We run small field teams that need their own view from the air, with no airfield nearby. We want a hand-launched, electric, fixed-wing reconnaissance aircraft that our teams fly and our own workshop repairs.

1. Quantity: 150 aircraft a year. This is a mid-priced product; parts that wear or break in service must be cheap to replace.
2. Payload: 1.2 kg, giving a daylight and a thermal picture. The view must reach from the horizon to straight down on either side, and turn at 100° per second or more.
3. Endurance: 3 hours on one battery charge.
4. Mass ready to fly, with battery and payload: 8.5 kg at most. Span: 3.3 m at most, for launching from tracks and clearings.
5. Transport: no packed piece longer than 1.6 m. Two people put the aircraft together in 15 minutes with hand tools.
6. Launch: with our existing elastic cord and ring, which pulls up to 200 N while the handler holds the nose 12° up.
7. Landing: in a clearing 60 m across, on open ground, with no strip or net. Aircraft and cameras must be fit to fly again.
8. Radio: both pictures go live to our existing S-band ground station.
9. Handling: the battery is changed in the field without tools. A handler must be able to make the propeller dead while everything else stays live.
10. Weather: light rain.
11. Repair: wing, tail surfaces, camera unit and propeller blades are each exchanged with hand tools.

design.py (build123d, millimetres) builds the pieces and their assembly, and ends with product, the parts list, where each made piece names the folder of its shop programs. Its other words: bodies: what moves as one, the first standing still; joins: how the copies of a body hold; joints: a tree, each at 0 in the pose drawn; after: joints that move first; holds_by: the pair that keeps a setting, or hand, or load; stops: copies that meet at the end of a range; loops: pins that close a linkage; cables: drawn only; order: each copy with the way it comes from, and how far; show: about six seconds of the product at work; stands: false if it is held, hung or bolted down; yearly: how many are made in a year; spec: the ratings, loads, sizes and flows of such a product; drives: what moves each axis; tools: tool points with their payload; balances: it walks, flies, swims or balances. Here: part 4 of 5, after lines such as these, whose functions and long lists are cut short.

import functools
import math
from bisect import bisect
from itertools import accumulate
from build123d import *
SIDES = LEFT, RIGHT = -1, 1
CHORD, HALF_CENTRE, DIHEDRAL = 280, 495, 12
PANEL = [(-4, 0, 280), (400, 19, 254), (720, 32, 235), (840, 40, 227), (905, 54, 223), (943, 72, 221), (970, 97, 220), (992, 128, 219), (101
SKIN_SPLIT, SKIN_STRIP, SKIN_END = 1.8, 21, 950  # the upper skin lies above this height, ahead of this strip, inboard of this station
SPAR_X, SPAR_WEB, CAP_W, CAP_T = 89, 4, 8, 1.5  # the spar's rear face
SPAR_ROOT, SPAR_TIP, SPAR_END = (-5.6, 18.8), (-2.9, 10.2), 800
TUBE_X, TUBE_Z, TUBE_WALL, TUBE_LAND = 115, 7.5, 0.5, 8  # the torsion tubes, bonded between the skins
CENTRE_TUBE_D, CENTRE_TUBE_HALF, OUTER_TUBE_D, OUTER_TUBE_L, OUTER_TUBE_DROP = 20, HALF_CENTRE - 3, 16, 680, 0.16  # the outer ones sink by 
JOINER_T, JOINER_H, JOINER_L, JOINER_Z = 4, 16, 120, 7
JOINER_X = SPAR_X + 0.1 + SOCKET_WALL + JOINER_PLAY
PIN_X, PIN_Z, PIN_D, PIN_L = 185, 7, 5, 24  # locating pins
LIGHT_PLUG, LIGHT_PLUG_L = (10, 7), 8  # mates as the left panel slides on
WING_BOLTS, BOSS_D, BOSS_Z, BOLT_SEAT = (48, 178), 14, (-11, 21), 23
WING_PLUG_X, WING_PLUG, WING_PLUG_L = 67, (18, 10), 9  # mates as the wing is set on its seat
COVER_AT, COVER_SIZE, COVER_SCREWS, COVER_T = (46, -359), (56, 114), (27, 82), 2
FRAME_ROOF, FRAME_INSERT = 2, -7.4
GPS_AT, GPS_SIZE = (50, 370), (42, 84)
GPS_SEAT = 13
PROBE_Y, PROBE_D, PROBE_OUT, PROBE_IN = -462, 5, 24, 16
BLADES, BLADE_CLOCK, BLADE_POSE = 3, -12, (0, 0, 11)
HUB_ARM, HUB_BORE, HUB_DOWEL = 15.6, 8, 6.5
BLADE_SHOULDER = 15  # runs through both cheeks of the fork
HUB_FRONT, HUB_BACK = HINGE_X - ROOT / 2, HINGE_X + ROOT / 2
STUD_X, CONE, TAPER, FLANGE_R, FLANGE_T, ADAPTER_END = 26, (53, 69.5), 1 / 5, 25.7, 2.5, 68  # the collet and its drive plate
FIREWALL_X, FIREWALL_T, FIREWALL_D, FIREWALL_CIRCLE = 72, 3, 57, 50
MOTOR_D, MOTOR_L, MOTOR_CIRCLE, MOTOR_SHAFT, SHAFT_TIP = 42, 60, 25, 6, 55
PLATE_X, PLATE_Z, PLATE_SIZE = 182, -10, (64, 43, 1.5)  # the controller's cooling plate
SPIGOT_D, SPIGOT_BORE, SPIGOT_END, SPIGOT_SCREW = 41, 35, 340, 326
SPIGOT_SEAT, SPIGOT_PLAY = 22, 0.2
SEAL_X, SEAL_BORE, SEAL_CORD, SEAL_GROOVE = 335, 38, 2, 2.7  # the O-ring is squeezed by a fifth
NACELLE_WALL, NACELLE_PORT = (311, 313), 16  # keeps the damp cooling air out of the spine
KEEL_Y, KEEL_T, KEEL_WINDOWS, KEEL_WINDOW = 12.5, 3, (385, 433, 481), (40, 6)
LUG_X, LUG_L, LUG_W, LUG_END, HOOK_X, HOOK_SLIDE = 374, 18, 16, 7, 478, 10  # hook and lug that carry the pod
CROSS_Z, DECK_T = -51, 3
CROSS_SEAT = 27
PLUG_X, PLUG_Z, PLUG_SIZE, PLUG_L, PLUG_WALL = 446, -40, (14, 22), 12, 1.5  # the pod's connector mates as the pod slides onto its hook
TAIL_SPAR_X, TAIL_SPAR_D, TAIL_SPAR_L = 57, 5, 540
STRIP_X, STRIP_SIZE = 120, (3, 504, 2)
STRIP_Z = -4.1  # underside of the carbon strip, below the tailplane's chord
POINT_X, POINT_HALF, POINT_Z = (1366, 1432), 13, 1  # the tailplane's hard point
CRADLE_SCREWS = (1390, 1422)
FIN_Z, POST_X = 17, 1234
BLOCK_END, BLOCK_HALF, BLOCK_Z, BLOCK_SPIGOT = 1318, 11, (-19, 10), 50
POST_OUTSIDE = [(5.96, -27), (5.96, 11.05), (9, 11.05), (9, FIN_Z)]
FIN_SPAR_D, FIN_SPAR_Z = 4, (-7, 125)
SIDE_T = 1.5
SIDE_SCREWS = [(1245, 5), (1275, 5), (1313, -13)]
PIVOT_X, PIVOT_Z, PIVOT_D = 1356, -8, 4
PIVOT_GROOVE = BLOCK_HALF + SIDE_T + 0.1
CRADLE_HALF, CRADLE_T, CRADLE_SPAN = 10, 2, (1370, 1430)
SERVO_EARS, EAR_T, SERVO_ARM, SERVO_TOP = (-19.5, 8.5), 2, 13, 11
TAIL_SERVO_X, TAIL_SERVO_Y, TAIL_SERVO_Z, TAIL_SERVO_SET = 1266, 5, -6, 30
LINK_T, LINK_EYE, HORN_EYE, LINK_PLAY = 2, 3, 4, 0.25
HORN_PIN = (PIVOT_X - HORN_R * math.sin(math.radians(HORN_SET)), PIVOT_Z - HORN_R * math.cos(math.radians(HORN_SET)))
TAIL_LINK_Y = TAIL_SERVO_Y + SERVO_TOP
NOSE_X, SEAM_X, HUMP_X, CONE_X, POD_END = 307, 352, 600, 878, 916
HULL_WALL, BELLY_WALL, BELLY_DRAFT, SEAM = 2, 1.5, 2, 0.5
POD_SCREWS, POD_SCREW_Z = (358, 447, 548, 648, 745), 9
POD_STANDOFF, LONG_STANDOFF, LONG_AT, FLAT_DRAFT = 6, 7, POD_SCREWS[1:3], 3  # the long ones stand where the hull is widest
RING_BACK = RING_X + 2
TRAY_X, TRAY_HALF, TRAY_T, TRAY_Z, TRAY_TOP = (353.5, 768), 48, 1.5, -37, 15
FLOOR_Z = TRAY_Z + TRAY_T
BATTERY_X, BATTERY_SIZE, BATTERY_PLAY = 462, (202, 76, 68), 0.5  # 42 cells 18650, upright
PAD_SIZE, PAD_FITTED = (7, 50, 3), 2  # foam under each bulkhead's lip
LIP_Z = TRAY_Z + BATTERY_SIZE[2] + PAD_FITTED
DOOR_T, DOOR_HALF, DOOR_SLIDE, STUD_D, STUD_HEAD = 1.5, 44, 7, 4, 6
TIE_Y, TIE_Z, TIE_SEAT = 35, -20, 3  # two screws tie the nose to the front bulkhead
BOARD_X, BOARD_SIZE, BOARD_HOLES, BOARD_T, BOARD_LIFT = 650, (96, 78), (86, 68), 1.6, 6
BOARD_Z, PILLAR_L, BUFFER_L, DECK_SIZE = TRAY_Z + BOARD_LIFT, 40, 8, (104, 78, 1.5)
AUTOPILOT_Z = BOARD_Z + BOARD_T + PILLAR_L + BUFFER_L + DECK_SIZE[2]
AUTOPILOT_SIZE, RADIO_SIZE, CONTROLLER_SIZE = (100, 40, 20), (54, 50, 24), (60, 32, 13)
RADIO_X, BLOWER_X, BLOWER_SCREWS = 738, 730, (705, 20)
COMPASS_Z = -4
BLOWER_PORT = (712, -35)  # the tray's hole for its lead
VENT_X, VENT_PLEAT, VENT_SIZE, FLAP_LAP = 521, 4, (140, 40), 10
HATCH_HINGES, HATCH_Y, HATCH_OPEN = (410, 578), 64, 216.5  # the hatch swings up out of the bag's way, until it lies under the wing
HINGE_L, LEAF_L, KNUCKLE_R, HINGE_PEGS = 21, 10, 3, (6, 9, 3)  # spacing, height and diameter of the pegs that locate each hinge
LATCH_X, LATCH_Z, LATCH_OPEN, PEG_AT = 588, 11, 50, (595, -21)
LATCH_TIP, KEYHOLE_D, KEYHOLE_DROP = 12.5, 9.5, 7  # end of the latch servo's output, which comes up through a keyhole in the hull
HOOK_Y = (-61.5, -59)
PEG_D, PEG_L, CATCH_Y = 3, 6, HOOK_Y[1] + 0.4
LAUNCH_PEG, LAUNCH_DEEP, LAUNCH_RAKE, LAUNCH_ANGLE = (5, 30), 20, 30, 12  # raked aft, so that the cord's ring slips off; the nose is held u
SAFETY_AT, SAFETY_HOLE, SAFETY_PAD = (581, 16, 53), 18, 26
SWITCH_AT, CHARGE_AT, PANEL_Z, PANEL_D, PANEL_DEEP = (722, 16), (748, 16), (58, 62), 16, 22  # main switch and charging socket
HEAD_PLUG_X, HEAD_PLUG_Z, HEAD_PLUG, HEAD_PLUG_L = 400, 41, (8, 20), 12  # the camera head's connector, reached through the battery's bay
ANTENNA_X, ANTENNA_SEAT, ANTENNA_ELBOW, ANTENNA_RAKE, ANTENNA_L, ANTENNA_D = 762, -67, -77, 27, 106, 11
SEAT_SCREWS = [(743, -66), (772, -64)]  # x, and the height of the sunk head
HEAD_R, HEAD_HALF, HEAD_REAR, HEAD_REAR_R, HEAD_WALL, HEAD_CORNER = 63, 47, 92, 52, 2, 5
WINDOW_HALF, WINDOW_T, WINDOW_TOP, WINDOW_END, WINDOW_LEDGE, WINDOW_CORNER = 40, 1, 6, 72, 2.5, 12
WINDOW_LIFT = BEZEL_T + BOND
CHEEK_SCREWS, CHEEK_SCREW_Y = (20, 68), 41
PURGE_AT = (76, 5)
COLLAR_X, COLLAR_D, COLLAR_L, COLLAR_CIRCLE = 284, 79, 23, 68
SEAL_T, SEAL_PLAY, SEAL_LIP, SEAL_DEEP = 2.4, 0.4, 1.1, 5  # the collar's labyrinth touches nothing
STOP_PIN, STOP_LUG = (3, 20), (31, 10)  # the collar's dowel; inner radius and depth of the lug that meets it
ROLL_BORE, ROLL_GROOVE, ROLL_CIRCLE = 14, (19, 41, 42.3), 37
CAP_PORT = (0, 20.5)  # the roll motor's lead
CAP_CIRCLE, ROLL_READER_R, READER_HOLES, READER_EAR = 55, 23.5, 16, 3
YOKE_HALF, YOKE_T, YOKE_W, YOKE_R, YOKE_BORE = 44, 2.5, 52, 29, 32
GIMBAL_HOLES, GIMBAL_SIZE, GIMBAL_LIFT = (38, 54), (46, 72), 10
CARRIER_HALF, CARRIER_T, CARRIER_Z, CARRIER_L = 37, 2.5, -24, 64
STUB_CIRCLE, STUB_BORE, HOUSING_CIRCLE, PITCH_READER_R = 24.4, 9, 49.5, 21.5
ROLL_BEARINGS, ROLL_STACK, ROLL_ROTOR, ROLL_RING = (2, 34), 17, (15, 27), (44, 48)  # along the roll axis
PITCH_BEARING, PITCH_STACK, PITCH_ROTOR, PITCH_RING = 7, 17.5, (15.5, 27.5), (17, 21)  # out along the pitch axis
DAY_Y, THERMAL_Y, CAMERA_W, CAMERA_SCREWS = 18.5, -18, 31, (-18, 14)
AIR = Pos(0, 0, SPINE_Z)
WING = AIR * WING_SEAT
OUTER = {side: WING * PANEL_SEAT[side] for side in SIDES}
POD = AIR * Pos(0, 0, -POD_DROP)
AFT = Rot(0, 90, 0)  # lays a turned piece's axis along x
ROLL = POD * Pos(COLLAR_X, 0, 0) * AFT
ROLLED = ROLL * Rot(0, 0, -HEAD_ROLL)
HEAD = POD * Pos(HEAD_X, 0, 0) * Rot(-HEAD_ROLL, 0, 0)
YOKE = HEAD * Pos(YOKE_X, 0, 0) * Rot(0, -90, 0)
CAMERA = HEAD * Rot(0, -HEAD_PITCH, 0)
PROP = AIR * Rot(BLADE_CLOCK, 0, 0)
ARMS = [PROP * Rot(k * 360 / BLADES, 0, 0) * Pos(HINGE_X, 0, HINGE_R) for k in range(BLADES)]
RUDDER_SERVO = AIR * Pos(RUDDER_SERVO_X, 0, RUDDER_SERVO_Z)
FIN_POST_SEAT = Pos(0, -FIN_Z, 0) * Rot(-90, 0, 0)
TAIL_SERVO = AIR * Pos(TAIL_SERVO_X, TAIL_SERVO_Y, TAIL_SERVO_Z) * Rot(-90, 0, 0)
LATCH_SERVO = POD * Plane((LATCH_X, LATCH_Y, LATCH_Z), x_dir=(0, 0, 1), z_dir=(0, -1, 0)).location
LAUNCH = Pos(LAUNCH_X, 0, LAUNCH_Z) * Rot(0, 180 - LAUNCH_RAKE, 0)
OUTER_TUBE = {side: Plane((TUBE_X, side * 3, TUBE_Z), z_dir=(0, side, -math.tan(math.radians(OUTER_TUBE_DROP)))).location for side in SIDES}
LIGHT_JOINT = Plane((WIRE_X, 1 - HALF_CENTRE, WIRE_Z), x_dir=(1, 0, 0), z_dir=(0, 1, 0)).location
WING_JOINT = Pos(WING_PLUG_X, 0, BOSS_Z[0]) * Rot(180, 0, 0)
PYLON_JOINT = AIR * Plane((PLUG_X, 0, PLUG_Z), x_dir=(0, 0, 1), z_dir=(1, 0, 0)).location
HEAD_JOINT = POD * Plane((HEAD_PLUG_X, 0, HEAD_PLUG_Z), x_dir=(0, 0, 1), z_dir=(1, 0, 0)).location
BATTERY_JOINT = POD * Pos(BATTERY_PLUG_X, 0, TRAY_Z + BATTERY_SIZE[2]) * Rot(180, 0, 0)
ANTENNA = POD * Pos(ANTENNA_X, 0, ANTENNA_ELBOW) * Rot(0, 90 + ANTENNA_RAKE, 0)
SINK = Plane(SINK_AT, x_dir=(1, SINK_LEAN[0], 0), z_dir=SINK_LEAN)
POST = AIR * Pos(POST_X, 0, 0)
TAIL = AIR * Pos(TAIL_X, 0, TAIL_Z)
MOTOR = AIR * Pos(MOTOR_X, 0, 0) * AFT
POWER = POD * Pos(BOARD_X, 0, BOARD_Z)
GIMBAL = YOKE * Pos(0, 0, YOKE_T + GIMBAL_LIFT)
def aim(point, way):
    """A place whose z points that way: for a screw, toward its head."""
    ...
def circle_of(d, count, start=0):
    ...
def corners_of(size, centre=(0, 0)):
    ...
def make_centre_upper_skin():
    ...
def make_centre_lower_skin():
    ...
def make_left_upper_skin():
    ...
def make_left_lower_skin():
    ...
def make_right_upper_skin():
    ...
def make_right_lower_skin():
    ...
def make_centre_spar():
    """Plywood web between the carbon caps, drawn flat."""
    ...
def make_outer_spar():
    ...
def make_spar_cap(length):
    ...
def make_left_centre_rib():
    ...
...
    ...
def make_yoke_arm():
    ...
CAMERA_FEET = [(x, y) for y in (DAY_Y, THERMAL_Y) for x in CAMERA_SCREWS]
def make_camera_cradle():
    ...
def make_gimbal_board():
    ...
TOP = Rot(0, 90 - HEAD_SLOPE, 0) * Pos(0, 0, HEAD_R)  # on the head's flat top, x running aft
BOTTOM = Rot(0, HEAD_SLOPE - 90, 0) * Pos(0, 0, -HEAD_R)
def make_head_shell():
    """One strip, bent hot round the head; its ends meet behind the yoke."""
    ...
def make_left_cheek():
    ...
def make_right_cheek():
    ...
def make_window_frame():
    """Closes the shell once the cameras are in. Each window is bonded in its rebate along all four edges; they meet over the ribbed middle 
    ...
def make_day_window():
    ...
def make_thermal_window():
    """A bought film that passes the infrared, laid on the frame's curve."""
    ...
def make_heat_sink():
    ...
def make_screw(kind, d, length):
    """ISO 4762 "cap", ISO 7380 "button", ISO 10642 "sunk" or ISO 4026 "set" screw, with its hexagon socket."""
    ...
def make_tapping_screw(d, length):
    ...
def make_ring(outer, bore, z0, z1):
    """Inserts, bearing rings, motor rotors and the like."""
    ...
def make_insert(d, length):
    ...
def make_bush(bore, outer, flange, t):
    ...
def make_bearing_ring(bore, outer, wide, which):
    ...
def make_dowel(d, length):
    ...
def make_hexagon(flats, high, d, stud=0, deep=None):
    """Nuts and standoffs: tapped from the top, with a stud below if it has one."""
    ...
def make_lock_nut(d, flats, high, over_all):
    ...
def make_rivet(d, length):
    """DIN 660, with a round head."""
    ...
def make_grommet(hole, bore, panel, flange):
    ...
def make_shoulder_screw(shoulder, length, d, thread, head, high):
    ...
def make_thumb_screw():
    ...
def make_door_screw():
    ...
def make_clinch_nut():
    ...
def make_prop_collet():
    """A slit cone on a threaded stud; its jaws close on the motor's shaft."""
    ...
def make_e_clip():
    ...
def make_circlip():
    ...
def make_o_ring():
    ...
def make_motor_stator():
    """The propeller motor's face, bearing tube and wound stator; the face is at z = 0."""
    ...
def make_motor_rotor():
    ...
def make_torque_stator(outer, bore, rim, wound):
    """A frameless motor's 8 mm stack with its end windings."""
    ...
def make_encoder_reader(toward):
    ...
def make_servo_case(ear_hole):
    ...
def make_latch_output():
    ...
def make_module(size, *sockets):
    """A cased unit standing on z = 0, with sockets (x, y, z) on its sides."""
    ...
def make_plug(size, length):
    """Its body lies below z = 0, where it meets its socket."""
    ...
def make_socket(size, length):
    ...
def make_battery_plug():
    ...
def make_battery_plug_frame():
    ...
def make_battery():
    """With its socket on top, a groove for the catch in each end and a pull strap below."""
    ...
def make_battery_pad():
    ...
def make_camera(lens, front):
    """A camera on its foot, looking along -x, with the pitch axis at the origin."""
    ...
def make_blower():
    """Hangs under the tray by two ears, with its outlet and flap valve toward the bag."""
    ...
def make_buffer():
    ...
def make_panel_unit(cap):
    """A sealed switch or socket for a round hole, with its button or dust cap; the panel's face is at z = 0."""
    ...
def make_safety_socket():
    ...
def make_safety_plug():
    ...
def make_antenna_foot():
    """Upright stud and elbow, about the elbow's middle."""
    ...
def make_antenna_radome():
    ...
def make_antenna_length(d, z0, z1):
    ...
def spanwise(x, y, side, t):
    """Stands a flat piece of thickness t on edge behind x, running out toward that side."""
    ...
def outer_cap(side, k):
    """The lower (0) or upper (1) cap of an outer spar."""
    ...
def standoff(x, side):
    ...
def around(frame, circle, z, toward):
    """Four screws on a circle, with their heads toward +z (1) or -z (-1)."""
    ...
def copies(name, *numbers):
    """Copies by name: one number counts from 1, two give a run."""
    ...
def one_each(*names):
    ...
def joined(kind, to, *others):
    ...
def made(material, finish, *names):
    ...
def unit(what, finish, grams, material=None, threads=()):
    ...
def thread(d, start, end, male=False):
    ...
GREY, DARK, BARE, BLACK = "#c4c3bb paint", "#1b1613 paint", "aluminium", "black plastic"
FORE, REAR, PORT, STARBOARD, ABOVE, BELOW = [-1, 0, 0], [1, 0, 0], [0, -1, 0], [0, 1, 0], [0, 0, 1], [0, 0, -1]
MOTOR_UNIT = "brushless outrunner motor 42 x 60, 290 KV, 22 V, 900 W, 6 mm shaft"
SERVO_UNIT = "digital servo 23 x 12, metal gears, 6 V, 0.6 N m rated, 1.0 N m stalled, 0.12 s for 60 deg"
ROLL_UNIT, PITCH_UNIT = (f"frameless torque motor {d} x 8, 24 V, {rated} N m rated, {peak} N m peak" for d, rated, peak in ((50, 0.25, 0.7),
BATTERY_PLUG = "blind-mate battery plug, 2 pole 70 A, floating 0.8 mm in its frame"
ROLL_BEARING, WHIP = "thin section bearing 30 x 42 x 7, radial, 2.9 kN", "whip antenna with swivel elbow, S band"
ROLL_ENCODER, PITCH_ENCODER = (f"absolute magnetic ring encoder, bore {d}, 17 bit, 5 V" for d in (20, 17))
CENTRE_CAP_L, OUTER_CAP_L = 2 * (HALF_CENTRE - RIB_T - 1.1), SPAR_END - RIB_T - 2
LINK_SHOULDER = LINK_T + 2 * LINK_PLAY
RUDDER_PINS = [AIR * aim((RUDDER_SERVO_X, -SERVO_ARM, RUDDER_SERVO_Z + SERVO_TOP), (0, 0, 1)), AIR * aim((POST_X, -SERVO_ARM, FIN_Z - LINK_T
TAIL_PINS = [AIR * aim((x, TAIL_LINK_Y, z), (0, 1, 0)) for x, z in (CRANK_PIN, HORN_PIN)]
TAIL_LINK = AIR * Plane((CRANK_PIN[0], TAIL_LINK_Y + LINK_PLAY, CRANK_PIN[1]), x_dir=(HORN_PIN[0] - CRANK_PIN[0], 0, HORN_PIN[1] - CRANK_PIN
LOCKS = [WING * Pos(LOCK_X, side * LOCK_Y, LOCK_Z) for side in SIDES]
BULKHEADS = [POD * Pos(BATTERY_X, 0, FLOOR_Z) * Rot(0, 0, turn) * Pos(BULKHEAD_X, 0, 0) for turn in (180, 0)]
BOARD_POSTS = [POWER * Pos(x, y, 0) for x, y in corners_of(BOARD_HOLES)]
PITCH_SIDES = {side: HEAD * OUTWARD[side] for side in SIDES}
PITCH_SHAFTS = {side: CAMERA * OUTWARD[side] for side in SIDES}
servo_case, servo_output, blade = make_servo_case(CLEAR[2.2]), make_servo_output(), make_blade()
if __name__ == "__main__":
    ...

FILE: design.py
    keel, hinge, leaf, flap = make_keel(), make_hatch_hinge(), make_hatch_leaf(), make_vent_flap()
    bulkhead, joiner, outer_spar, yoke_arm = make_bulkhead(), make_joiner(), make_outer_spar(), make_yoke_arm()
    assembly = Compound(children=[
        WING * make_centre_lower_skin(),  # Centre lower skin-1
        WING * make_centre_upper_skin(),  # Centre upper skin-1
        WING * spanwise(SPAR_X - SPAR_WEB, 0, RIGHT, SPAR_WEB) * make_centre_spar(),  # Centre spar-1
        *[WING * Pos(SPAR_X, -CENTRE_CAP_L / 2, z - k * (CAP_T / 2 + 0.05)) * make_spar_cap(CENTRE_CAP_L) for z, k in zip(SPAR_ROOT, (-1, 1))],  # Centre spar cap
        WING * make_left_centre_rib(),  # Left centre rib-1
        WING * make_right_centre_rib(),  # Right centre rib-1
        WING * make_front_wing_block(),  # Front wing block-1
        WING * make_rear_wing_block(),  # Rear wing block-1
        WING * aim((TUBE_X, -CENTRE_TUBE_HALF, TUBE_Z), STARBOARD) * make_carbon_rod(CENTRE_TUBE_D, 2 * CENTRE_TUBE_HALF, CENTRE_TUBE_D - 2 * TUBE_WALL),  # Centre tube-1
        WING * WING_JOINT * make_plug(WING_PLUG, WING_PLUG_L),  # Wing plug-1
        WING * WING_JOINT * make_socket(WING_PLUG, WING_PLUG_L),  # Wing socket-1
        WING * LIGHT_JOINT * make_plug(LIGHT_PLUG, LIGHT_PLUG_L),  # Light plug-1
        WING * LIGHT_JOINT * make_socket(LIGHT_PLUG, LIGHT_PLUG_L),  # Light socket-1
        WING * make_sensor_frame(),  # Sensor frame-1
        WING * make_sensor_cover(),  # Sensor cover-1
        *[WING * aim((x, y, FRAME_INSERT), (0, 0, -1)) * make_insert(2.5, 4) for x, y, _ in cover_screws()],  # Cover insert
        *[WING * aim(p, (0, 0, -1)) * make_screw("sunk", 2.5, 6) for p in cover_screws()],  # Cover screw
        WING * Pos(*COVER_AT, FRAME_ROOF) * Rot(180, 0, 0) * make_module((24, 40, 6)),  # Airspeed sensor-1
        WING * Pos(-PROBE_OUT, PROBE_Y, SKIN_SPLIT) * AFT * make_pitot_probe(),  # Pitot probe-1
        WING * make_antenna_cover(),  # Antenna cover-1
        WING * Pos(*GPS_AT, GPS_SEAT) * Rot(180, 0, 0) * make_module((22, 28, 8)),  # Satellite receiver-1
        *[place * make_insert(3, 4) for place in LOCKS],  # Lock insert
        *[place * make_screw("button", 3, 8) for place in LOCKS],  # Lock screw
        OUTER[LEFT] * make_left_lower_skin(),  # Left lower skin-1
        OUTER[LEFT] * make_left_upper_skin(),  # Left upper skin-1
        OUTER[LEFT] * make_left_root_rib(),  # Left root rib-1
        OUTER[RIGHT] * make_right_lower_skin(),  # Right lower skin-1
        OUTER[RIGHT] * make_right_upper_skin(),  # Right upper skin-1
        OUTER[RIGHT] * make_right_root_rib(),  # Right root rib-1
        *[OUTER[side] * spanwise(SPAR_X - SPAR_WEB, 0, side, SPAR_WEB) * outer_spar for side in SIDES],  # Outer spar
        *[outer_cap(side, k) * make_spar_cap(OUTER_CAP_L) for side in SIDES for k in (0, 1)],  # Outer spar cap
        *[OUTER[side] * OUTER_TUBE[side] * make_carbon_rod(OUTER_TUBE_D, OUTER_TUBE_L, OUTER_TUBE_D - 2 * TUBE_WALL) for side in SIDES],  # Outer tube
        *[WING * spanwise(JOINER_X, side * HALF_CENTRE, side, JOINER_T) * joiner for side in SIDES],  # Joiner
        *[WING * aim((PIN_X, side * (HALF_CENTRE - PIN_L / 2 - 1), PIN_Z), (0, side, 0)) * make_dowel(PIN_D, PIN_L) for side in SIDES],  # Wing pin
        OUTER[LEFT] * Pos(0, -PANEL[-1][0], 0) * make_tip_light(),  # Tip light-1
        AIR * make_wing_fairing(),  # Wing fairing-1
        *[WING * Pos(x, 0, BOLT_SEAT) * make_screw("cap", 5, 40) for x in WING_BOLTS],  # Wing bolt
        *[WING * Pos(x, 0, BOSS_Z[0]) * make_insert(5, 8) for x in WING_BOLTS],  # Wing insert

        PROP * make_spinner(),  # Spinner-1
        PROP * aim((STUD_X - 4, 0, 0), (-1, 0, 0)) * make_screw("cap", 3, 10),  # Spinner screw-1
        PROP * Pos(HUB_FRONT, 0, 0) * AFT * make_hub(),  # Hub-1
        PROP * aim((HUB_FRONT, 0, 0), (-1, 0, 0)) * make_lock_nut(HUB_BORE, 13, 6.8, 9.2),  # Hub nut-1
        PROP * AFT * Pos(HUB_DOWEL, 0, HUB_BACK - 4) * make_dowel(2, 8),  # Hub dowel-1
        PROP * AFT * make_prop_adapter(),  # Prop adapter-1
        PROP * AFT * make_prop_collet(),  # Prop collet-1
        *[arm * Rot(0, droop, 0) * blade for arm, droop in zip(ARMS, BLADE_POSE)],  # Blade
        *[arm * aim((0, HUB_ARM / 2 - BLADE_SHOULDER, 0), STARBOARD) * make_shoulder_screw(3, BLADE_SHOULDER, 2, 4, 5, 1.5) for arm in ARMS],  # Blade screw
        *[arm * Plane((0, -HUB_ARM / 2, 0), x_dir=REAR, z_dir=PORT).location * make_lock_nut(2, 4, 1.6, 2.2) for arm in ARMS],  # Blade nut
        MOTOR * make_motor_stator(),  # Motor stator-1
        MOTOR * Rot(0, 0, BLADE_CLOCK) * make_motor_rotor(),  # Motor rotor-1
        MOTOR * Pos(0, 0, -FIREWALL_T) * make_firewall(),  # Firewall-1
        *[place * make_screw("cap", 3, 8) for place in around(MOTOR, MOTOR_CIRCLE, -FIREWALL_T, -1)],  # Motor screw
        *[place * make_tapping_screw(2.9, 9.5) for place in around(MOTOR, FIREWALL_CIRCLE - 1, -FIREWALL_T, -1)],  # Firewall screw
        AIR * make_cowl(),  # Cowl-1
        AIR * make_nacelle(),  # Nacelle-1
        AIR * Pos(PLATE_X, 0, PLATE_Z) * make_cooling_plate(),  # Cooling plate-1
        AIR * Pos(PLATE_X, 0, PLATE_Z + PLATE_SIZE[2]) * make_module(CONTROLLER_SIZE),  # Speed controller-1
        AIR * Pos(SEAL_X, 0, 0) * AFT * make_o_ring(),  # Nacelle seal-1
        *[AIR * aim((SPIGOT_SCREW, 0, side * SPIGOT_SEAT), (0, 0, side)) * make_tapping_screw(2.9, 9.5) for side in SIDES],  # Nacelle screw
        AIR * aim((NACELLE_WALL[1], 0, 0), REAR) * make_grommet(NACELLE_PORT, NACELLE_PORT - 4, 2, 2),  # Nacelle grommet-1
        AIR * make_saddle(),  # Saddle-1
        *[AIR * Pos(0, y, 0) * Plane.XZ.location * keel for y in (-KEEL_Y, KEEL_Y + KEEL_T)],  # Keel
        AIR * make_boom(),  # Boom-1

        AIR * make_tail_block(),  # Tail block-1
        POST * Pos(0, -BLOCK_HALF, 0) * Plane.XZ.location * make_left_side_plate(),  # Left side plate-1
        POST * Pos(0, BLOCK_HALF + SIDE_T, 0) * Plane.XZ.location * make_right_side_plate(),  # Right side plate-1
        *[AIR * aim((x, side * (BLOCK_HALF + SIDE_T), z), (0, side, 0)) * make_tapping_screw(2.2, 6.5) for side in SIDES for x, z in SIDE_SCREWS],  # Side screw
        *[POST * aim((0, 0, z), (0, 0, k)) * make_bush(6, 8, 12, 1) for z, k in zip(BLOCK_Z, (-1, 1))],  # Fin bush
        POST * make_fin_post(),  # Fin post-1
        POST * Pos(0, 0, FIN_SPAR_Z[0]) * make_carbon_rod(FIN_SPAR_D, FIN_SPAR_Z[1] - FIN_SPAR_Z[0]),  # Fin spar-1
        POST * FIN_POST_SEAT.inverse() * make_fin(),  # Fin-1
        POST * Pos(0, 0, FIN_Z - LINK_T) * make_tiller(),  # Tiller-1
        POST * make_fin_collar(),  # Fin collar-1
        POST * aim((-POST_OUTSIDE[0][0] / 2 - 4, 0, KNOB_Z), (-1, 0, 0)) * make_screw("set", 3, 4),  # Collar set screw-1
        *[place * servo_case for place in (RUDDER_SERVO, TAIL_SERVO)],  # Servo
        *[place * servo_output for place in (RUDDER_SERVO * Rot(0, 0, -90), TAIL_SERVO * Rot(0, 0, 90 + TAIL_SERVO_SET))],  # Servo arm
        *[place * Pos(x, 0, EAR_T) * make_tapping_screw(2.2, 6.5) for place in (RUDDER_SERVO, TAIL_SERVO) for x in SERVO_EARS],  # Servo screw
        POST * Pos(0, -SERVO_ARM, FIN_Z - 2 * LINK_T - 0.2) * make_rudder_link(),  # Rudder link-1
        TAIL_LINK * make_tailplane_link(),  # Tailplane link-1
        *[place * make_shoulder_screw(LINK_EYE, LINK_SHOULDER, 2, 2, 5, 1.5) for place in (*RUDDER_PINS, TAIL_PINS[0])],  # Link screw
        TAIL_PINS[1] * make_shoulder_screw(HORN_EYE, LINK_SHOULDER, 3, 3, 6, 2),  # Horn screw-1
        AIR * aim((HORN_PIN[0], CRADLE_HALF, HORN_PIN[1]), STARBOARD) * make_hexagon(5.5, TAIL_LINK_Y - CRADLE_HALF, 3, 8, 4),  # Horn post-1
        AIR * aim((HORN_PIN[0], CRADLE_HALF - CRADLE_T, HORN_PIN[1]), PORT) * make_lock_nut(3, 5.5, 2.4, 4),  # Horn nut-1
        CRADLE * make_tail_cradle(),  # Tail cradle-1
        *[AIR * aim((PIVOT_X, side * CRADLE_HALF, PIVOT_Z), (0, side, 0)) * make_bush(PIVOT_D, 5.5, 9.5, 0.75) for side in SIDES],  # Pivot bush
        AIR * aim((PIVOT_X, 0, PIVOT_Z), (0, 1, 0)) * make_pivot_pin(),  # Pivot pin-1
        *[AIR * Plane((PIVOT_X, side * (PIVOT_GROOVE + 0.05), PIVOT_Z), x_dir=(0, 0, 1), z_dir=(0, side, 0)).location * make_e_clip() for side in SIDES],  # Pivot clip
        TAIL * make_tailplane(),  # Tailplane-1
        TAIL * aim((TAIL_SPAR_X, -TAIL_SPAR_L / 2, 0), (0, 1, 0)) * make_carbon_rod(TAIL_SPAR_D, TAIL_SPAR_L),  # Tail spar-1
        TAIL * Pos(STRIP_X, 0, STRIP_Z) * make_tail_strip(),  # Tail strip-1
        TAIL * make_hard_point(),  # Hard point-1
        *[AIR * aim((x, 0, POINT_Z), (0, 0, -1)) * make_insert(3, 6) for x in CRADLE_SCREWS],  # Tail insert
        AIR * aim((CRADLE_SCREWS[0], 0, POINT_Z - CRADLE_T), (0, 0, -1)) * make_screw("cap", 3, 8),  # Tail screw-1
        AIR * aim((CRADLE_SCREWS[1], 0, POINT_Z - CRADLE_T), (0, 0, -1)) * make_thumb_screw(),  # Thumb screw-1

        POD * make_pod_hull(),  # Pod hull-1
        POD * make_pylon(),  # Pylon-1

        *[POD * place * make_tapping_screw(2.9, 9.5) for place in pylon_screws()],  # Pylon screw
        POD * make_safety_seat(),  # Safety seat-1
        *[POD * Pos(x - HATCH_HINGES[0], 0, 0) * hinge for x in HATCH_HINGES],  # Hatch hinge
        POD * make_pod_nose(),  # Pod nose-1
        *[POD * nose_screw(side) * Pos(0, 0, -HULL_WALL - 0.1) * make_insert(2.5, 4) for side in SIDES],  # Sleeve insert
        *[POD * nose_screw(side) * make_screw("sunk", 2.5, 6) for side in SIDES],  # Sleeve screw
        POD * make_avionics_cover(),  # Avionics cover-1
        POD * Pos(*SWITCH_AT, PANEL_Z[1]) * make_panel_unit((12, 1.5)),  # Main switch-1
        POD * Pos(*CHARGE_AT, PANEL_Z[1]) * make_panel_unit((14, 5)),  # Charging socket-1
        *[POD * Plane((*at, PANEL_Z[0]), x_dir=REAR, z_dir=BELOW).location * make_hexagon(19, 3, PANEL_D) for at in (SWITCH_AT, CHARGE_AT)],  # Panel nut
        POD * Pos(CONE_X, 0, 0) * make_tail_cone(),  # Tail cone-1
        POD * Pos(CONE_X + 6, 0, COMPASS_Z) * make_module((14, 14, 5)),  # Compass-1
        AIR * aim((LUG_X, -CROSS_SEAT, CROSS_Z), (0, -1, 0)) * make_screw("cap", 4, 55),  # Cross bolt-1
        AIR * aim((LUG_X, CROSS_SEAT + 1, CROSS_Z), (0, 1, 0)) * make_insert(4, 6),  # Pod insert-1
        POD * LAUNCH * Pos(0, 0, -LAUNCH_DEEP) * make_dowel(*LAUNCH_PEG),  # Launch peg-1
        PYLON_JOINT * make_socket(PLUG_SIZE, PLUG_L),  # Pylon socket-1
        PYLON_JOINT * make_plug(PLUG_SIZE, PLUG_L),  # Pylon plug-1
        HEAD_JOINT * make_socket(HEAD_PLUG, HEAD_PLUG_L),  # Head socket-1
        HEAD_JOINT * make_plug(HEAD_PLUG, HEAD_PLUG_L),  # Head plug-1
        POD * Pos(*SAFETY_AT) * make_safety_socket(),  # Safety socket-1
        POD * Pos(*SAFETY_AT) * make_safety_plug(),  # Safety plug-1
        POD * Pos(0, 0, TRAY_Z) * make_tray(),  # Tray-1
        *[standoff(x, side) * make_ring(4.2, 2.5, 0, POD_STANDOFF) for side in SIDES for x in POD_SCREWS if x not in LONG_AT],  # Tray standoff
        *[standoff(x, side) * make_ring(4.2, 2.5, 0, LONG_STANDOFF) for side in SIDES for x in LONG_AT],  # Long standoff
        *[POD * aim(h["at"], -Vector(h["way"])) * make_screw("sunk", 2.5, 8) for h in cover_holes(POD_SCREWS)],  # Tray screw
        POD * Pos(*BLOWER_PORT, FLOOR_Z) * make_grommet(8, 5, TRAY_T, 1.8),  # Tray grommet-1
        *[place * bulkhead for place in BULKHEADS],  # Bulkhead
        *[POD * aim((x, y, FLOOR_Z), BELOW) * make_insert(3, 6) for x, y in (BAG_STUD, *BULKHEAD_FEET)],  # Bulkhead insert
        *[place * Pos(-1 - PAD_SIZE[0] / 2, 0, LIP_Z - FLOOR_Z) * make_battery_pad() for place in BULKHEADS],  # Battery pad
        *[POD * aim((TRAY_X[0], side * TIE_Y, TIE_Z), REAR) * make_insert(3, 6) for side in SIDES],  # Nose insert
        *[POD * aim((TRAY_X[0] + TIE_SEAT, side * TIE_Y, TIE_Z), REAR) * make_screw("cap", 3, 10) for side in SIDES],  # Tie screw
        BATTERY_JOINT * make_battery_plug(),  # Battery plug-1
        BATTERY_JOINT * make_battery_plug_frame(),  # Battery plug frame-1
        POD * Pos(BATTERY_X, 0, TRAY_Z) * make_battery(),  # Battery-1
        POD * Pos(0, 0, TRAY_Z - DOOR_T) * make_battery_door(),  # Battery door-1
        *[POD * aim((x, y, TRAY_Z - DOOR_T), BELOW) * make_door_screw() for x, y in BULKHEAD_FEET[:2]],  # Door screw
        *[POD * aim((x, y, TRAY_Z), BELOW) * make_shoulder_screw(STUD_D, DOOR_T, 3, 6, STUD_HEAD, 2) for x, y in BULKHEAD_FEET[2:]],  # Door stud
        *[place * Pos(0, 0, -BOARD_LIFT) * make_ring(4.2, 3, 0, BOARD_LIFT) for place in BOARD_POSTS],  # Board standoff
        POWER * make_power_board(),  # Power board-1
        *[place * Pos(0, 0, BOARD_T) * make_hexagon(5.5, PILLAR_L, 3, 6, 7) for place in BOARD_POSTS],  # Pillar
        *[place * Pos(0, 0, BOARD_T + PILLAR_L) * make_buffer() for place in BOARD_POSTS],  # Isolator
        POD * Pos(BOARD_X, 0, AUTOPILOT_Z - DECK_SIZE[2]) * make_autopilot_deck(),  # Autopilot deck-1
        *[place * Pos(0, 0, AUTOPILOT_Z - BOARD_Z) * make_screw("button", 3, 5) for place in BOARD_POSTS],  # Deck screw
        POD * Pos(BOARD_X, 0, AUTOPILOT_Z) * make_module(AUTOPILOT_SIZE, *((end * AUTOPILOT_SIZE[0] / 2, y, 9) for end in (-1, 1) for y in (-10, 0, 10))),  # Autopilot-1
        POD * Pos(RADIO_X, 0, FLOOR_Z) * make_module(RADIO_SIZE, (RADIO_SIZE[0] / 2, 0, 14)),  # Radio-1
        POD * Pos(BLOWER_X, 0, TRAY_Z) * make_blower(),  # Blower-1
        *[POD * Pos(BLOWER_SCREWS[0], side * BLOWER_SCREWS[1], FLOOR_Z) * make_screw("button", 3, 6) for side in SIDES],  # Blower screw
        POD * make_airbag(),  # Airbag-1
        POD * make_rear_bag_sole(),  # Rear bag sole-1
        POD * make_front_bag_sole(),  # Front bag sole-1
        POD * make_front_bag_top(),  # Front bag top-1
        POD * make_nose_bag_top(),  # Nose bag top-1
        POD * make_nose_bag_sole(),  # Nose bag sole-1
        *[POD * Pos(VENT_X, 0, ply_level(VENT_PLY - 0.5, side * VENT_PLEAT)) * flap for side in SIDES],  # Vent flap
        POD * make_bag_spout(),  # Bag spout-1
        *[POD * Pos(x, y, FLOOR_Z) * make_clinch_nut() for x, y in SPOUT_FEET],  # Spout nut
        *[POD * aim((x, y, TRAY_Z - 2), BELOW) * make_screw("button", 3, 5) for x, y in SPOUT_FEET],  # Spout screw
        POD * aim((*BAG_STUD, TRAY_Z), BELOW) * make_shoulder_screw(STUD_D, 12, 3, 6, STUD_HEAD, 2),  # Bag stud-1
        POD * make_belly_cover(),  # Belly cover-1
        *[POD * Pos(x - HATCH_HINGES[0], 0, 0) * leaf for x in HATCH_HINGES],  # Hatch leaf
        *[POD * aim((x - HINGE_L / 2, HATCH_Y, 0), FORE) * make_screw("cap", 2.5, 25) for x in HATCH_HINGES],  # Hatch pin
        *[POD * Plane((x + HINGE_L / 2, HATCH_Y, 0), x_dir=STARBOARD, z_dir=REAR).location * make_lock_nut(2.5, 5, 2, 2.75) for x in HATCH_HINGES],  # Hatch nut
        POD * make_latch_catch(),  # Latch catch-1
        POD * aim((PEG_AT[0], HOOK_Y[0] - 0.4, PEG_AT[1]), PORT) * make_rivet(PEG_D, PEG_L),  # Latch peg-1
        LATCH_SERVO * make_servo_case(2),  # Latch servo-1
        LATCH_SERVO * make_latch_output(),  # Latch output-1
        *[LATCH_SERVO * Pos(x, 0, EAR_T + TRAY_T) * make_screw("cap", 2, 4) for x in SERVO_EARS],  # Latch servo screw
        POD * Pos(LATCH_X, 0, LATCH_Z) * make_latch_hook(),  # Latch hook-1
        LATCH_SERVO * Pos(0, 0, LATCH_TIP + 2.5) * make_screw("cap", 2, 6),  # Hook screw-1
        POD * make_antenna_seat(),  # Antenna seat-1
        POD * make_antenna_backing(),  # Antenna backing-1
        *[POD * aim((x, 0, z), BELOW) * make_tapping_screw(2.2, 9.5) for x, z in SEAT_SCREWS],  # Seat screw
        POD * Pos(ANTENNA_X, 0, ANTENNA_ELBOW) * make_antenna_foot(),  # Antenna foot-1
        ANTENNA * make_antenna_length(5, 10, 44),  # Antenna stem-1
        ANTENNA * make_antenna_length(8, 44, 50),  # Antenna collar-1
        ANTENNA * make_antenna_radome(),  # Antenna radome-1

        ROLL * make_roll_base(),  # Roll base-1
        *[place * make_screw("cap", 3, 16) for place in around(ROLL, COLLAR_CIRCLE, RING_BACK - COLLAR_X, 1)],  # Collar screw
        ROLL * Pos(COLLAR_CIRCLE / 2, 0, COLLAR_L + 3 - STOP_PIN[1]) * make_dowel(*STOP_PIN),  # Collar dowel-1
        ROLLED * make_collar_seal(),  # Collar seal-1
        ROLL * Pos(0, 0, ROLL_BEARINGS[0]) * make_bearing_ring(30, 42, 7, "outer"),  # Front roll bearing outer-1
        ROLLED * Pos(0, 0, ROLL_BEARINGS[0]) * make_bearing_ring(30, 42, 7, "inner"),  # Front roll bearing inner-1
        ROLL * Pos(0, 0, ROLL_BEARINGS[1]) * make_bearing_ring(20, 32, 7, "outer"),  # Rear roll bearing outer-1
        ROLLED * Pos(0, 0, ROLL_BEARINGS[1]) * make_bearing_ring(20, 32, 7, "inner"),  # Rear roll bearing inner-1
        ROLL * Pos(0, 0, ROLL_STACK) * make_torque_stator(50, 35, 1.6, 4),  # Roll stator-1
        ROLLED * make_ring(33.8, 26, *ROLL_ROTOR),  # Roll rotor-1
        ROLLED * make_roll_shaft(),  # Roll shaft-1
        ROLLED * Pos(0, 0, ROLL_GROOVE[1]) * make_circlip(),  # Roll circlip-1
        ROLL * make_roll_cap(),  # Roll cap-1
        ROLL * Pos(*CAP_PORT, CAP_FACE) * make_bush(2.1, 3.96, 5.6, 1),  # Cap grommet-1
        *[place * make_screw("cap", 2.5, 8) for place in around(ROLL, CAP_CIRCLE, CAP_FACE, 1)],  # Cap screw
        ROLLED * make_ring(37, 20, *ROLL_RING),  # Roll encoder ring-1
        ROLL * Pos(ROLL_READER_R, 0, CAP_FACE) * make_encoder_reader(-3.5),  # Roll encoder reader-1
        *[ROLL * Pos(ROLL_READER_R - 3.5, side * READER_HOLES / 2, CAP_FACE + READER_EAR) * make_screw("cap", 2, 6) for side in SIDES],  # Roll reader screw
        *[YOKE * Rot(0, 0, turn) * yoke_arm for turn in (0, 180)],  # Yoke arm
        *[place * make_screw("cap", 3, 6) for place in around(YOKE, ROLL_CIRCLE, YOKE_T, 1)],  # Yoke screw
        HEAD * make_head_shell(),  # Head shell-1
        *[YOKE * aim((x, y, 0.05 - HEAD_WALL - SEAL_T), (0, 0, -1)) * make_screw("sunk", 2.5, 12) for x, y in corners_of(GIMBAL_HOLES)],  # Shell screw
        *[YOKE * Pos(x, y, YOKE_T) * make_hexagon(5, GIMBAL_LIFT, 2.5) for x, y in corners_of(GIMBAL_HOLES)],  # Gimbal standoff
        GIMBAL * make_gimbal_board(),  # Gimbal board-1
        *[GIMBAL * Pos(x, y, BOARD_T) * make_screw("cap", 2.5, 6) for x, y in corners_of(GIMBAL_HOLES)],  # Gimbal board screw
        PITCH_SIDES[LEFT] * make_motor_housing(),  # Motor housing-1
        PITCH_SIDES[RIGHT] * make_encoder_housing(),  # Encoder housing-1
        *[place * make_screw("cap", 2.5, 5) for side in SIDES for place in around(PITCH_SIDES[side], HOUSING_CIRCLE, HOUSING_FACE, 1)],  # Housing screw
        *[PITCH_SIDES[side] * Pos(0, 0, PITCH_BEARING) * make_bearing_ring(17, 26, 5, "outer") for side in SIDES],  # Pitch bearing outer
        *[PITCH_SHAFTS[side] * Pos(0, 0, PITCH_BEARING) * make_bearing_ring(17, 26, 5, "inner") for side in SIDES],  # Pitch bearing inner
        PITCH_SIDES[LEFT] * Pos(0, 0, PITCH_STACK) * make_torque_stator(40, 25.5, 1.5, 3.6),  # Pitch stator-1
        PITCH_SHAFTS[LEFT] * make_ring(24.7, 17, *PITCH_ROTOR),  # Pitch rotor-1
        PITCH_SHAFTS[RIGHT] * make_ring(33, 17, *PITCH_RING),  # Pitch encoder ring-1
        PITCH_SIDES[RIGHT] * Pos(PITCH_READER_R, 0, HOUSING_FACE) * make_encoder_reader(0),  # Pitch encoder reader-1
        *[PITCH_SIDES[RIGHT] * Pos(PITCH_READER_R, side * READER_HOLES / 2, HOUSING_FACE + READER_EAR) * make_screw("cap", 2, 5) for side in SIDES],  # Pitch reader screw
        PITCH_SHAFTS[LEFT] * make_motor_shaft(),  # Motor shaft-1
        PITCH_SHAFTS[RIGHT] * make_encoder_shaft(),  # Encoder shaft-1
        *[place * make_screw("cap", 2.5, 5) for side in SIDES for place in around(PITCH_SHAFTS[side], STUB_CIRCLE, 2.5, 1)],  # Shaft screw
        CAMERA * Pos(0, 0, CARRIER_Z) * make_camera_cradle(),  # Camera cradle-1
        CAMERA * Pos(0, DAY_Y, 0) * make_camera(29, -50),  # Day camera-1
        CAMERA * Pos(0, THERMAL_Y, 0) * make_camera(27, -44),  # Thermal camera-1
        *[CAMERA * aim((x, y, CARRIER_Z), (0, 0, -1)) * make_screw("cap", 2.5, 6) for x, y in CAMERA_FEET],  # Camera screw
        CAMERA * Pos(0, 0, CARRIER_Z) * Rot(180, 0, 0) * make_module((22, 22, 7)),  # Gyro-1
        HEAD * make_window_frame(),  # Window frame-1
        HEAD * make_day_window(),  # Day window-1
        HEAD * make_thermal_window(),  # Thermal window-1
        HEAD * make_left_cheek(),  # Left cheek-1
        HEAD * make_right_cheek(),  # Right cheek-1
        *[HEAD * TOP * Pos(x, side * CHEEK_SCREW_Y, 0) * make_tapping_screw(2.2, 6.5) for side in SIDES for x in CHEEK_SCREWS],  # Cheek screw
        HEAD * BOTTOM * aim((*PURGE_AT, -WINDOW_LIFT - WINDOW_T), (0, 0, -1)) * make_screw("button", 3, 8),  # Purge screw-1
        HEAD * BOTTOM * Pos(*PURGE_AT, HEAD_WALL) * make_hexagon(5.5, 2.4, 3),  # Purge nut-1
        HEAD * SINK.location * make_heat_sink(),  # Heat sink-1
    ])

product = {
    "name": "Hand-launched reconnaissance aircraft",
    "yearly": 150,
    "balances": True,
    "stands": False,
    "pieces": {
        **made("foam", GREY, "Centre lower skin", "Centre upper skin", "Left lower skin", "Left upper skin", "Right lower skin", "Right upper skin", "Fin", "Tailplane"),
        **made("plywood", "plywood", "Centre spar", "Outer spar"),
        **made("PA12", "white plastic", "Left centre rib", "Right centre rib", "Left root rib", "Right root rib", "Front wing block", "Rear wing block", "Sensor frame", "Bulkhead", "Bag spout", "Antenna backing"),
        **made("PA12", GREY, "Sensor cover", "Antenna cover", "Wing fairing", "Cowl", "Nacelle", "Saddle", "Hard point", "Pylon", "Safety seat", "Pod nose", "Avionics cover", "Tail cone", "Hatch hinge", "Hatch leaf", "Latch catch", "Latch hook", "Antenna seat", "Left cheek", "Right cheek", "Window frame"),
        **made("PA12", DARK, "Spinner", "Tail block", "Collar seal"),
        **made("ABS", GREY, "Pod hull", "Belly cover", "Head shell"),
        **made("fabric", "#55583f fabric", "Airbag", "Rear bag sole", "Front bag sole", "Front bag top", "Nose bag top", "Nose bag sole", "Vent flap"),
        **made("PC", "#2c2f16 plastic", "Day window"),
        **made("aluminium 7075-T6", BARE, "Joiner", "Keel", "Fin post"),
        **made("aluminium 7075-T6", "#1b1613 anodised aluminium", "Hub", "Prop adapter"),
        **made("aluminium 6061-T6", "#1b1613 anodised aluminium", "Rudder link", "Tailplane link", "Fin collar"),
        **made("aluminium 6061-T6", "#6f8a4a anodised aluminium", "Left side plate", "Right side plate"),
        **made("aluminium 6061-T6", "#4a431f anodised aluminium", "Heat sink"),
        **made("aluminium 6061-T6", BARE, "Firewall", "Cooling plate", "Tiller", "Pitot probe", "Autopilot deck", "Battery door", "Roll base", "Roll shaft", "Roll cap", "Motor shaft", "Encoder shaft", "Motor housing", "Encoder housing"),
        **made("aluminium 5052-H32", BARE, "Tray", "Yoke arm", "Camera cradle", "Tail cradle"),
        **made("stainless steel 303", "stainless steel", "Pivot pin"),
        **made("FR4", "green plastic", "Power board", "Gimbal board"),
        "Centre spar cap": unit("pultruded carbon strip 8 x 1.5", BLACK, 18, "carbon fibre"),
        "Outer spar cap": unit("pultruded carbon strip 8 x 1.5, 790 long", BLACK, 15, "carbon fibre"),
        "Tail strip": unit("pultruded carbon strip 3 x 2", "#3a3731 plastic", 4.7, "carbon fibre"),
        "Tail spar": unit("pultruded carbon rod 5", BLACK, 16, "carbon fibre"),
        "Fin spar": unit("pultruded carbon rod 4", BLACK, 2.6, "carbon fibre"),
        "Centre tube": unit("wound carbon tube 20 x 19, fibres at 45 deg", BLACK, 46, "carbon fibre"),
        "Outer tube": unit("wound carbon tube 16 x 15, fibres at 45 deg", BLACK, 26, "carbon fibre"),
        "Boom": unit("wound carbon tube 22 x 20", "#1b1613 plastic", 68, "carbon fibre"),
        "Prop collet": unit("propeller collet for a 6 mm shaft, M8 stud, tapped M3 for a spinner", "steel", 15, "steel", [thread(HUB_BORE, (0, 0, STUD_X), (0, 0, HUB_FRONT + 2), True), thread(3, (0, 0, STUD_X), (0, 0, STUD_X + 8))]),
        "Blade": unit("carbon folding propeller blade 18 x 13, root 8, pin 3", "#1b1613 plastic", 17, "carbon fibre"),
        "Motor stator": unit(MOTOR_UNIT, "#1b1613 anodised aluminium", 190, threads=[thread(3, (x, y, 0), (x, y, 7)) for x, y in circle_of(MOTOR_CIRCLE, 4, 45)]),
        "Motor rotor": unit(MOTOR_UNIT, "steel", 110),
        "Speed controller": unit("brushless speed controller 6S 70 A with brake, potted, IP67", BLACK, 55),
        "Servo": unit(SERVO_UNIT, BLACK, 21),
        "Servo arm": unit(SERVO_UNIT, BARE, 2, threads=[thread(2, (SERVO_ARM, 0, SERVO_TOP), (SERVO_ARM, 0, SERVO_TOP - 2.5))]),
        "Latch servo": unit(SERVO_UNIT + ", tapped ears", BLACK, 21, threads=[thread(2, (x, 0, EAR_T), (x, 0, 0)) for x in SERVO_EARS]),
        "Latch output": unit(SERVO_UNIT + ", tapped ears", "steel", 2, threads=[thread(2, (0, 0, LATCH_TIP), (0, 0, LATCH_TIP - 5))]),
        "Roll stator": unit(ROLL_UNIT, "copper", 83),
        "Roll rotor": unit(ROLL_UNIT, "steel", 32),
        "Pitch stator": unit(PITCH_UNIT, "copper", 60),
        "Pitch rotor": unit(PITCH_UNIT, "steel", 22),
        "Front roll bearing outer": unit(ROLL_BEARING, "steel", 15, "bearing steel 100Cr6"),
        "Front roll bearing inner": unit(ROLL_BEARING, "steel", 10, "bearing steel 100Cr6"),
        "Roll encoder ring": unit(ROLL_ENCODER, "steel", 9),
        "Roll encoder reader": unit(ROLL_ENCODER, BLACK, 3),
        "Pitch encoder ring": unit(PITCH_ENCODER, "steel", 7),
        "Pitch encoder reader": unit(PITCH_ENCODER, BLACK, 3),
        "Day camera": unit("zoom block camera, colour, 12 V 3 W", BLACK, 150, threads=[thread(2.5, (x, 0, CARRIER_Z + CARRIER_T), (x, 0, CARRIER_Z + CARRIER_T + 5)) for x in CAMERA_SCREWS]),
        "Thermal camera": unit("uncooled thermal camera core with lens, 12 V 2 W", BLACK, 130, threads=[thread(2.5, (x, 0, CARRIER_Z + CARRIER_T), (x, 0, CARRIER_Z + CARRIER_T + 5)) for x in CAMERA_SCREWS]),
        "Gyro": unit("three-axis gyro module, 5 V", BLACK, 8),
        "Battery": unit("lithium-ion battery pack 6S 21.6 V 490 Wh, 70 A, with protection board, balancer, thermistor and pull strap", "#2c4f86 plastic", 2300),
        "Battery plug": unit(BATTERY_PLUG, BLACK, 6),
        "Battery plug frame": unit(BATTERY_PLUG, BLACK, 1),
        "Main switch": unit("latching push switch 16 mm, sealed IP67, 30 V 15 A", "stainless steel", 14, threads=[thread(PANEL_D, (0, 0, 0), (0, 0, -12), True)]),
        "Charging socket": unit("circular panel socket 16 mm, 2 pole 30 V 8 A, sealed IP67, with dust cap", BLACK, 10, threads=[thread(PANEL_D, (0, 0, 0), (0, 0, -12), True)]),
        "Panel nut": unit("panel nut M16 x 1, 19 across flats, brass", "nickel", 2.8, "brass", [thread(PANEL_D, (0, 0, 0), (0, 0, 3))]),
        "Battery pad": unit("self-adhesive foam tape 7 x 3, 50 long", "black foam", 0.1, "foam"),
        "Autopilot": unit("autopilot module with inertial sensors and barometer, 5 V 2 W", BLACK, 90),
        "Radio": unit("data and video radio modem with two video inputs and encoder, 12 V 8 W", BARE, 110),
        "Satellite receiver": unit("satellite navigation receiver module with patch antenna, 5 V", "#d8cfb8 plastic", 14),
        "Airspeed sensor": unit("differential pressure sensor module, 5 V", BLACK, 8),
        "Compass": unit("magnetometer module, 5 V", BLACK, 2),
        "Tip light": unit("LED position light 5 V 0.5 W", "white plastic", 2),
        "Blower": unit("radial blower 50 x 18, 24 V 30 W, with flap valve", BLACK, 48, threads=[thread(3, (BLOWER_SCREWS[0] - BLOWER_X, side * BLOWER_SCREWS[1], 0), (BLOWER_SCREWS[0] - BLOWER_X, side * BLOWER_SCREWS[1], -7)) for side in SIDES]),
        "Pylon socket": unit("blind-mate drawer connector socket, 2 x 60 A and 15 signal contacts", BLACK, 8),
        "Pylon plug": unit("blind-mate drawer connector plug, 2 x 60 A and 15 floating signal contacts", BLACK, 10),
        "Wing socket": unit("blind-mate connector socket, 8 contacts", BLACK, 2),
        "Wing plug": unit("blind-mate connector plug, 8 floating contacts", BLACK, 3),
        "Light socket": unit("blind-mate connector socket, 2 contacts", BLACK, 0.6),
        "Light plug": unit("blind-mate connector plug, 2 floating contacts", BLACK, 1),
        "Head socket": unit("keyed connector socket, 10 contacts 3 A", BLACK, 2.5),
        "Head plug": unit("keyed connector plug, 10 contacts 3 A, latching", BLACK, 3),
        "Safety socket": unit("power connector socket, 2 pole 60 A", BLACK, 4),
        "Safety plug": unit("shorting plug, 2 pole 60 A, as the motor's isolating switch", "#c4c3bb plastic", 5),
        "Antenna foot": unit(WHIP, "#3a2f26 plastic", 7),
        "Antenna stem": unit(WHIP, "#8f8a80 plastic", 2),
        "Antenna collar": unit(WHIP, "#3a2f26 plastic", 1),
        "Antenna radome": unit(WHIP, "#7f7d78 plastic", 6),
        "Fin bush": unit("flanged plain bush 6 x 8 x 4, flange 12, plastic", BLACK, 0.2, "acetal (POM)"),
        "Pivot bush": unit("flanged plain bush 4 x 5.5 x 4, flange 9.5, plastic", BLACK, 0.1, "acetal (POM)"),
        "Roll circlip": unit("shaft circlip DIN 471 20 x 1.2, groove 19 x 1.3", "blackened steel", 1.3, "spring steel"),
        "Door stud": unit("shoulder screw 4 x 1.5, M3, low head, stainless", "stainless steel", 0.9, "stainless steel 303", [thread(3, (0, 0, 0), (0, 0, -6), True)]),
        "Bag stud": unit("shoulder screw 4 x 12, M3, low head, stainless", "stainless steel", 1.9, "stainless steel 303", [thread(3, (0, 0, 0), (0, 0, -6), True)]),
        "Door screw": unit("captive knurled screw M3 x 8, stainless", "stainless steel", 3.4, "stainless steel 303", [thread(3, (0, 0, 0), (0, 0, -8), True)]),
        "Blade screw": unit("shoulder screw 3 x 15, M2, 12.9", "blackened steel", 1.1, "steel", [thread(2, (0, 0, 0), (0, 0, -4), True)]),
        "Cap grommet": unit("flanged rubber cable sleeve for a 4 mm hole, bore 2", "black rubber", 0.1, "rubber"),
        "Nacelle grommet": unit("rubber grommet for a 16 mm hole, 16 x 12, 2 mm panel", "black rubber", 1.2, "rubber"),
        "Tray grommet": unit("rubber grommet for an 8 mm hole, 8 x 5, 1.5 mm panel", "black rubber", 0.5, "rubber"),
        "Latch peg": unit("round head rivet DIN 660 3 x 6, stainless", "stainless steel", 0.5, "stainless steel 304"),
        "Thermal window": unit("infrared window film, 8 to 14 um, 0.5 mm, die-cut, with a self-adhesive border", "#a3a88d plastic", 3.5),
        "Link screw": unit("shoulder screw 3 x 2.5, M2, stainless", "stainless steel", 0.4, "stainless steel 303", [thread(2, (0, 0, 0), (0, 0, -2), True)]),
        "Thumb screw": unit("knurled thumb screw M3 x 8, high type, brass", "brass", 6, "brass", [thread(3, (0, 0, 0), (0, 0, -8), True)]),
        "Horn screw": unit("shoulder screw 4 x 2.5, M3, stainless", "stainless steel", 0.8, "stainless steel 303", [thread(3, (0, 0, 0), (0, 0, -3), True)]),
        "Horn post": unit("male-female hexagon standoff M3 x 6 + 8, 5.5 across flats, stainless", "stainless steel", 1.5, "stainless steel 303", [thread(3, (0, 0, 6), (0, 0, 2)), thread(3, (0, 0, 0), (0, 0, -8), True)]),
        "Pillar": unit("male-female hexagon standoff M3 x 40 + 6, 5.5 across flats, aluminium", BARE, 2.8, "aluminium", [thread(3, (0, 0, PILLAR_L), (0, 0, PILLAR_L - 7)), thread(3, (0, 0, 0), (0, 0, -6), True)]),
        "Gimbal standoff": unit("hexagon standoff M2.5 x 10, 5 across flats, aluminium", BARE, 0.5, "aluminium", [thread(2.5, (0, 0, GIMBAL_LIFT), (0, 0, 0))]),
        "Isolator": unit("rubber buffer mount 8 x 8 M3, stud 5 mm and tapped hole", "black rubber", 1.5, threads=[thread(3, (0, 0, BUFFER_L), (0, 0, BUFFER_L - 4.5)), thread(3, (0, 0, 0), (0, 0, -5), True)]),
        **{name: {"bought": standard} for standard, names in {
            "BEARING 6804": ["Rear roll bearing outer", "Rear roll bearing inner"], "BEARING 6803": ["Pitch bearing outer", "Pitch bearing inner"],
            "ISO4762 M2x4": ["Latch servo screw"], "ISO4762 M2x5": ["Pitch reader screw"], "ISO4762 M2x6": ["Hook screw", "Roll reader screw"],
            "ISO4762 M2.5x5": ["Housing screw", "Shaft screw"], "ISO4762 M2.5x6": ["Gimbal board screw", "Camera screw"], "ISO4762 M2.5x8": ["Cap screw"],
            "ISO4762 M2.5x25": ["Hatch pin"], "ISO4762 M3x6": ["Yoke screw"], "ISO4762 M3x8": ["Motor screw", "Tail screw"], "ISO4762 M3x10": ["Spinner screw", "Tie screw"], "ISO4762 M3x16": ["Collar screw"], "ISO4762 M4x55": ["Cross bolt"], "ISO4762 M5x40": ["Wing bolt"],
            "ISO7380 M3x5": ["Deck screw", "Spout screw"], "ISO7380 M3x6": ["Blower screw"], "ISO7380 M3x8": ["Lock screw", "Purge screw"], "CLINCH M3": ["Spout nut"],
            "ISO10642 M2.5x6": ["Cover screw", "Sleeve screw"], "ISO10642 M2.5x8": ["Tray screw"], "ISO10642 M2.5x12": ["Shell screw"], "ISO4026 M3x4": ["Collar set screw"],
            "ISO4032 M3": ["Purge nut"], "ISO10511 M2": ["Blade nut"], "ISO10511 M2.5": ["Hatch nut"], "ISO10511 M3": ["Horn nut"], "ISO7040 M8": ["Hub nut"],
            "TAPPING 2.2x6.5": ["Side screw", "Servo screw", "Cheek screw"], "TAPPING 2.2x9.5": ["Seat screw"], "TAPPING 2.9x9.5": ["Firewall screw", "Nacelle screw", "Pylon screw"],
            "INSERT M2.5x4": ["Cover insert", "Sleeve insert"], "INSERT M3x4": ["Lock insert"], "INSERT M3x6": ["Tail insert", "Nose insert", "Bulkhead insert"], "INSERT M4x6": ["Pod insert"], "INSERT M5x8": ["Wing insert"], "STANDOFF M2.5x6": ["Tray standoff"], "STANDOFF M2.5x7": ["Long standoff"], "STANDOFF M3x6": ["Board standoff"],
            "ISO2338 2x8": ["Hub dowel"], "ISO2338 3x20": ["Collar dowel"], "ISO2338 5x24": ["Wing pin"], "ISO2338 5x30": ["Launch peg"], "DIN6799 3.2": ["Pivot clip"], "ORING 38x2": ["Nacelle seal"],
        }.items() for name in names},
    },

    "bodies": {
        "airframe": ["Saddle-1"],
        "propeller": [*one_each("Spinner", "Spinner screw", "Hub", "Hub nut", "Hub dowel", "Prop adapter", "Prop collet", "Motor rotor"), *copies("Blade screw", BLADES), *copies("Blade nut", BLADES)],
        **{f"blade {k}": [f"Blade-{k}"] for k in range(1, BLADES + 1)},
        "head": [*one_each("Roll shaft", "Front roll bearing inner", "Rear roll bearing inner", "Roll rotor", "Roll circlip", "Roll encoder ring", "Head shell", "Collar seal", "Window frame", "Gimbal board", "Motor housing", "Encoder housing", "Pitch stator", "Pitch encoder reader", "Day window", "Thermal window", "Left cheek", "Right cheek", "Purge screw", "Purge nut", "Heat sink"),
                 *copies("Yoke arm", 2), *copies("Yoke screw", 4), *copies("Shell screw", 4), *copies("Gimbal standoff", 4), *copies("Gimbal board screw", 4), *copies("Housing screw", 8), *copies("Pitch bearing outer", 2), *copies("Pitch reader screw", 2), *copies("Cheek screw", 4)],
        "camera": [*one_each("Camera cradle", "Day camera", "Thermal camera", "Gyro", "Motor shaft", "Encoder shaft", "Pitch rotor", "Pitch encoder ring"), *copies("Camera screw", 4), *copies("Shaft screw", 8), *copies("Pitch bearing inner", 2)],
        "fin": [*one_each("Fin", "Fin spar", "Fin post", "Tiller", "Fin collar", "Collar set screw"), "Link screw-2"],
        "rudder crank": ["Servo arm-1", "Link screw-1"],
        "rudder link": ["Rudder link-1"],
        "tailplane": [*one_each("Tail cradle", "Tailplane", "Tail spar", "Tail strip", "Hard point", "Tail screw", "Thumb screw", "Horn post", "Horn nut", "Horn screw"), *copies("Tail insert", 2), *copies("Pivot bush", 2)],
        "tail crank": ["Servo arm-2", "Link screw-3"],
        "tail link": ["Tailplane link-1"],
        "hatch": [*one_each("Belly cover", "Latch catch", "Latch peg", "Antenna seat", "Antenna backing", "Antenna foot", "Antenna stem", "Antenna collar", "Antenna radome"), *copies("Hatch leaf", 2), *copies("Seat screw", 2)],
        "latch": one_each("Latch hook", "Latch output", "Hook screw"),
    },
    # "press": threaded inserts are set hot, the tray's standoffs clinch themselves, and plugs are plugged in
    # "glue": sensors, radio, autopilot and speed controller sit on adhesive pads and can be prised off
    # Screws in metal are set with thread-locker; the head's cheeks, its window frame, the seam of its shell and the avionics cover's lip are bedded in a sealant that peels off
    "joins": [
        *joined("glue", "Centre lower skin-1", *one_each("Centre upper skin", "Centre spar cap", "Left centre rib", "Right centre rib", "Front wing block", "Rear wing block", "Centre tube", "Sensor frame", "Pitot probe")),
        *joined("glue", "Centre upper skin-1", "Centre spar cap-2", *one_each("Left centre rib", "Right centre rib", "Front wing block", "Rear wing block", "Centre tube", "Antenna cover")),
        *joined("glue", "Centre tube-1", *one_each("Left centre rib", "Right centre rib", "Rear wing block")),
        ["Wing plug-1", "Front wing block-1", "glue"], ["Light socket-1", "Left centre rib-1", "glue"], ["Light plug-1", "Left root rib-1", "glue"],
        *joined("glue", "Centre spar-1", *copies("Centre spar cap", 2), *one_each("Front wing block", "Rear wing block", "Left centre rib", "Right centre rib")),
        *[join for k, hand in ((1, "Left"), (2, "Right")) for join in (
            *joined("glue", f"{hand} lower skin-1", f"{hand} upper skin-1", f"{hand} root rib-1", f"Outer spar cap-{2 * k - 1}"),
            *joined("glue", f"{hand} upper skin-1", f"{hand} root rib-1", f"Outer spar cap-{2 * k}"),
            *joined("glue", f"Outer spar-{k}", *copies("Outer spar cap", 2 * k - 1, 2 * k), f"{hand} root rib-1"),
            *joined("glue", f"Outer tube-{k}", f"{hand} lower skin-1", f"{hand} upper skin-1", f"{hand} root rib-1"),
            *joined("glue", f"{hand} root rib-1", f"Joiner-{k}", f"Wing pin-{k}"),
            [f"Lock insert-{k}", f"{hand} centre rib-1", "press"])],
        ["Airspeed sensor-1", "Sensor frame-1", "glue"], ["Satellite receiver-1", "Antenna cover-1", "glue"], ["Tip light-1", "Left lower skin-1", "glue"],
        *joined("press", "Sensor frame-1", *copies("Cover insert", 4)),
        *joined("press", "Saddle-1", *copies("Wing insert", 2)),
        *joined("glue", "Saddle-1", *one_each("Boom", "Pylon plug", "Wing socket"), *copies("Keel", 2)), ["Tail block-1", "Boom-1", "glue"],
        ["Nacelle grommet-1", "Nacelle-1", "snap"], ["Tray grommet-1", "Tray-1", "snap"],
        *joined("glue", "Nacelle-1", "Cowl-1", "Cooling plate-1"),
        ["Speed controller-1", "Cooling plate-1", "glue"], ["Hub dowel-1", "Prop adapter-1", "press"], ["Prop collet-1", "Motor rotor-1", "clamp"],
        *joined("press", "Tail block-1", *copies("Fin bush", 2)),
        ["Fin-1", "Fin spar-1", "overmould"], ["Fin spar-1", "Fin post-1", "glue"], ["Tiller-1", "Fin-1", "glue"], ["Tiller-1", "Fin post-1", "glue"],
        ["Tailplane-1", "Tail spar-1", "overmould"], *joined("glue", "Tailplane-1", "Tail strip-1", "Hard point-1"),
        *joined("press", "Hard point-1", *copies("Tail insert", 2)),
        *joined("press", "Tail cradle-1", *copies("Pivot bush", 2)),
        *joined("snap", "Pivot pin-1", *copies("Pivot clip", 2)),
        *joined("press", "Pod nose-1", *copies("Sleeve insert", 2), *copies("Nose insert", 2)), ["Launch peg-1", "Pod nose-1", "glue"], ["Pod insert-1", "Pylon-1", "press"],
        *joined("glue", "Pod hull-1", *one_each("Pod nose", "Pylon", "Safety seat"), *copies("Hatch hinge", 2)),
        *joined("glue", "Pylon-1", "Pylon socket-1", "Head socket-1"), ["Safety socket-1", "Safety seat-1", "glue"],
        ["Head plug-1", "Head socket-1", "press"], ["Safety plug-1", "Safety socket-1", "press"],
        *joined("glue", "Tail cone-1", "Avionics cover-1", "Compass-1"),
        *joined("press", "Tray-1", *copies("Tray standoff", 6), *copies("Long standoff", 4), *copies("Board standoff", 4), *copies("Spout nut", 2)),
        *joined("glue", "Tray-1", "Radio-1", *copies("Bulkhead", 2)),
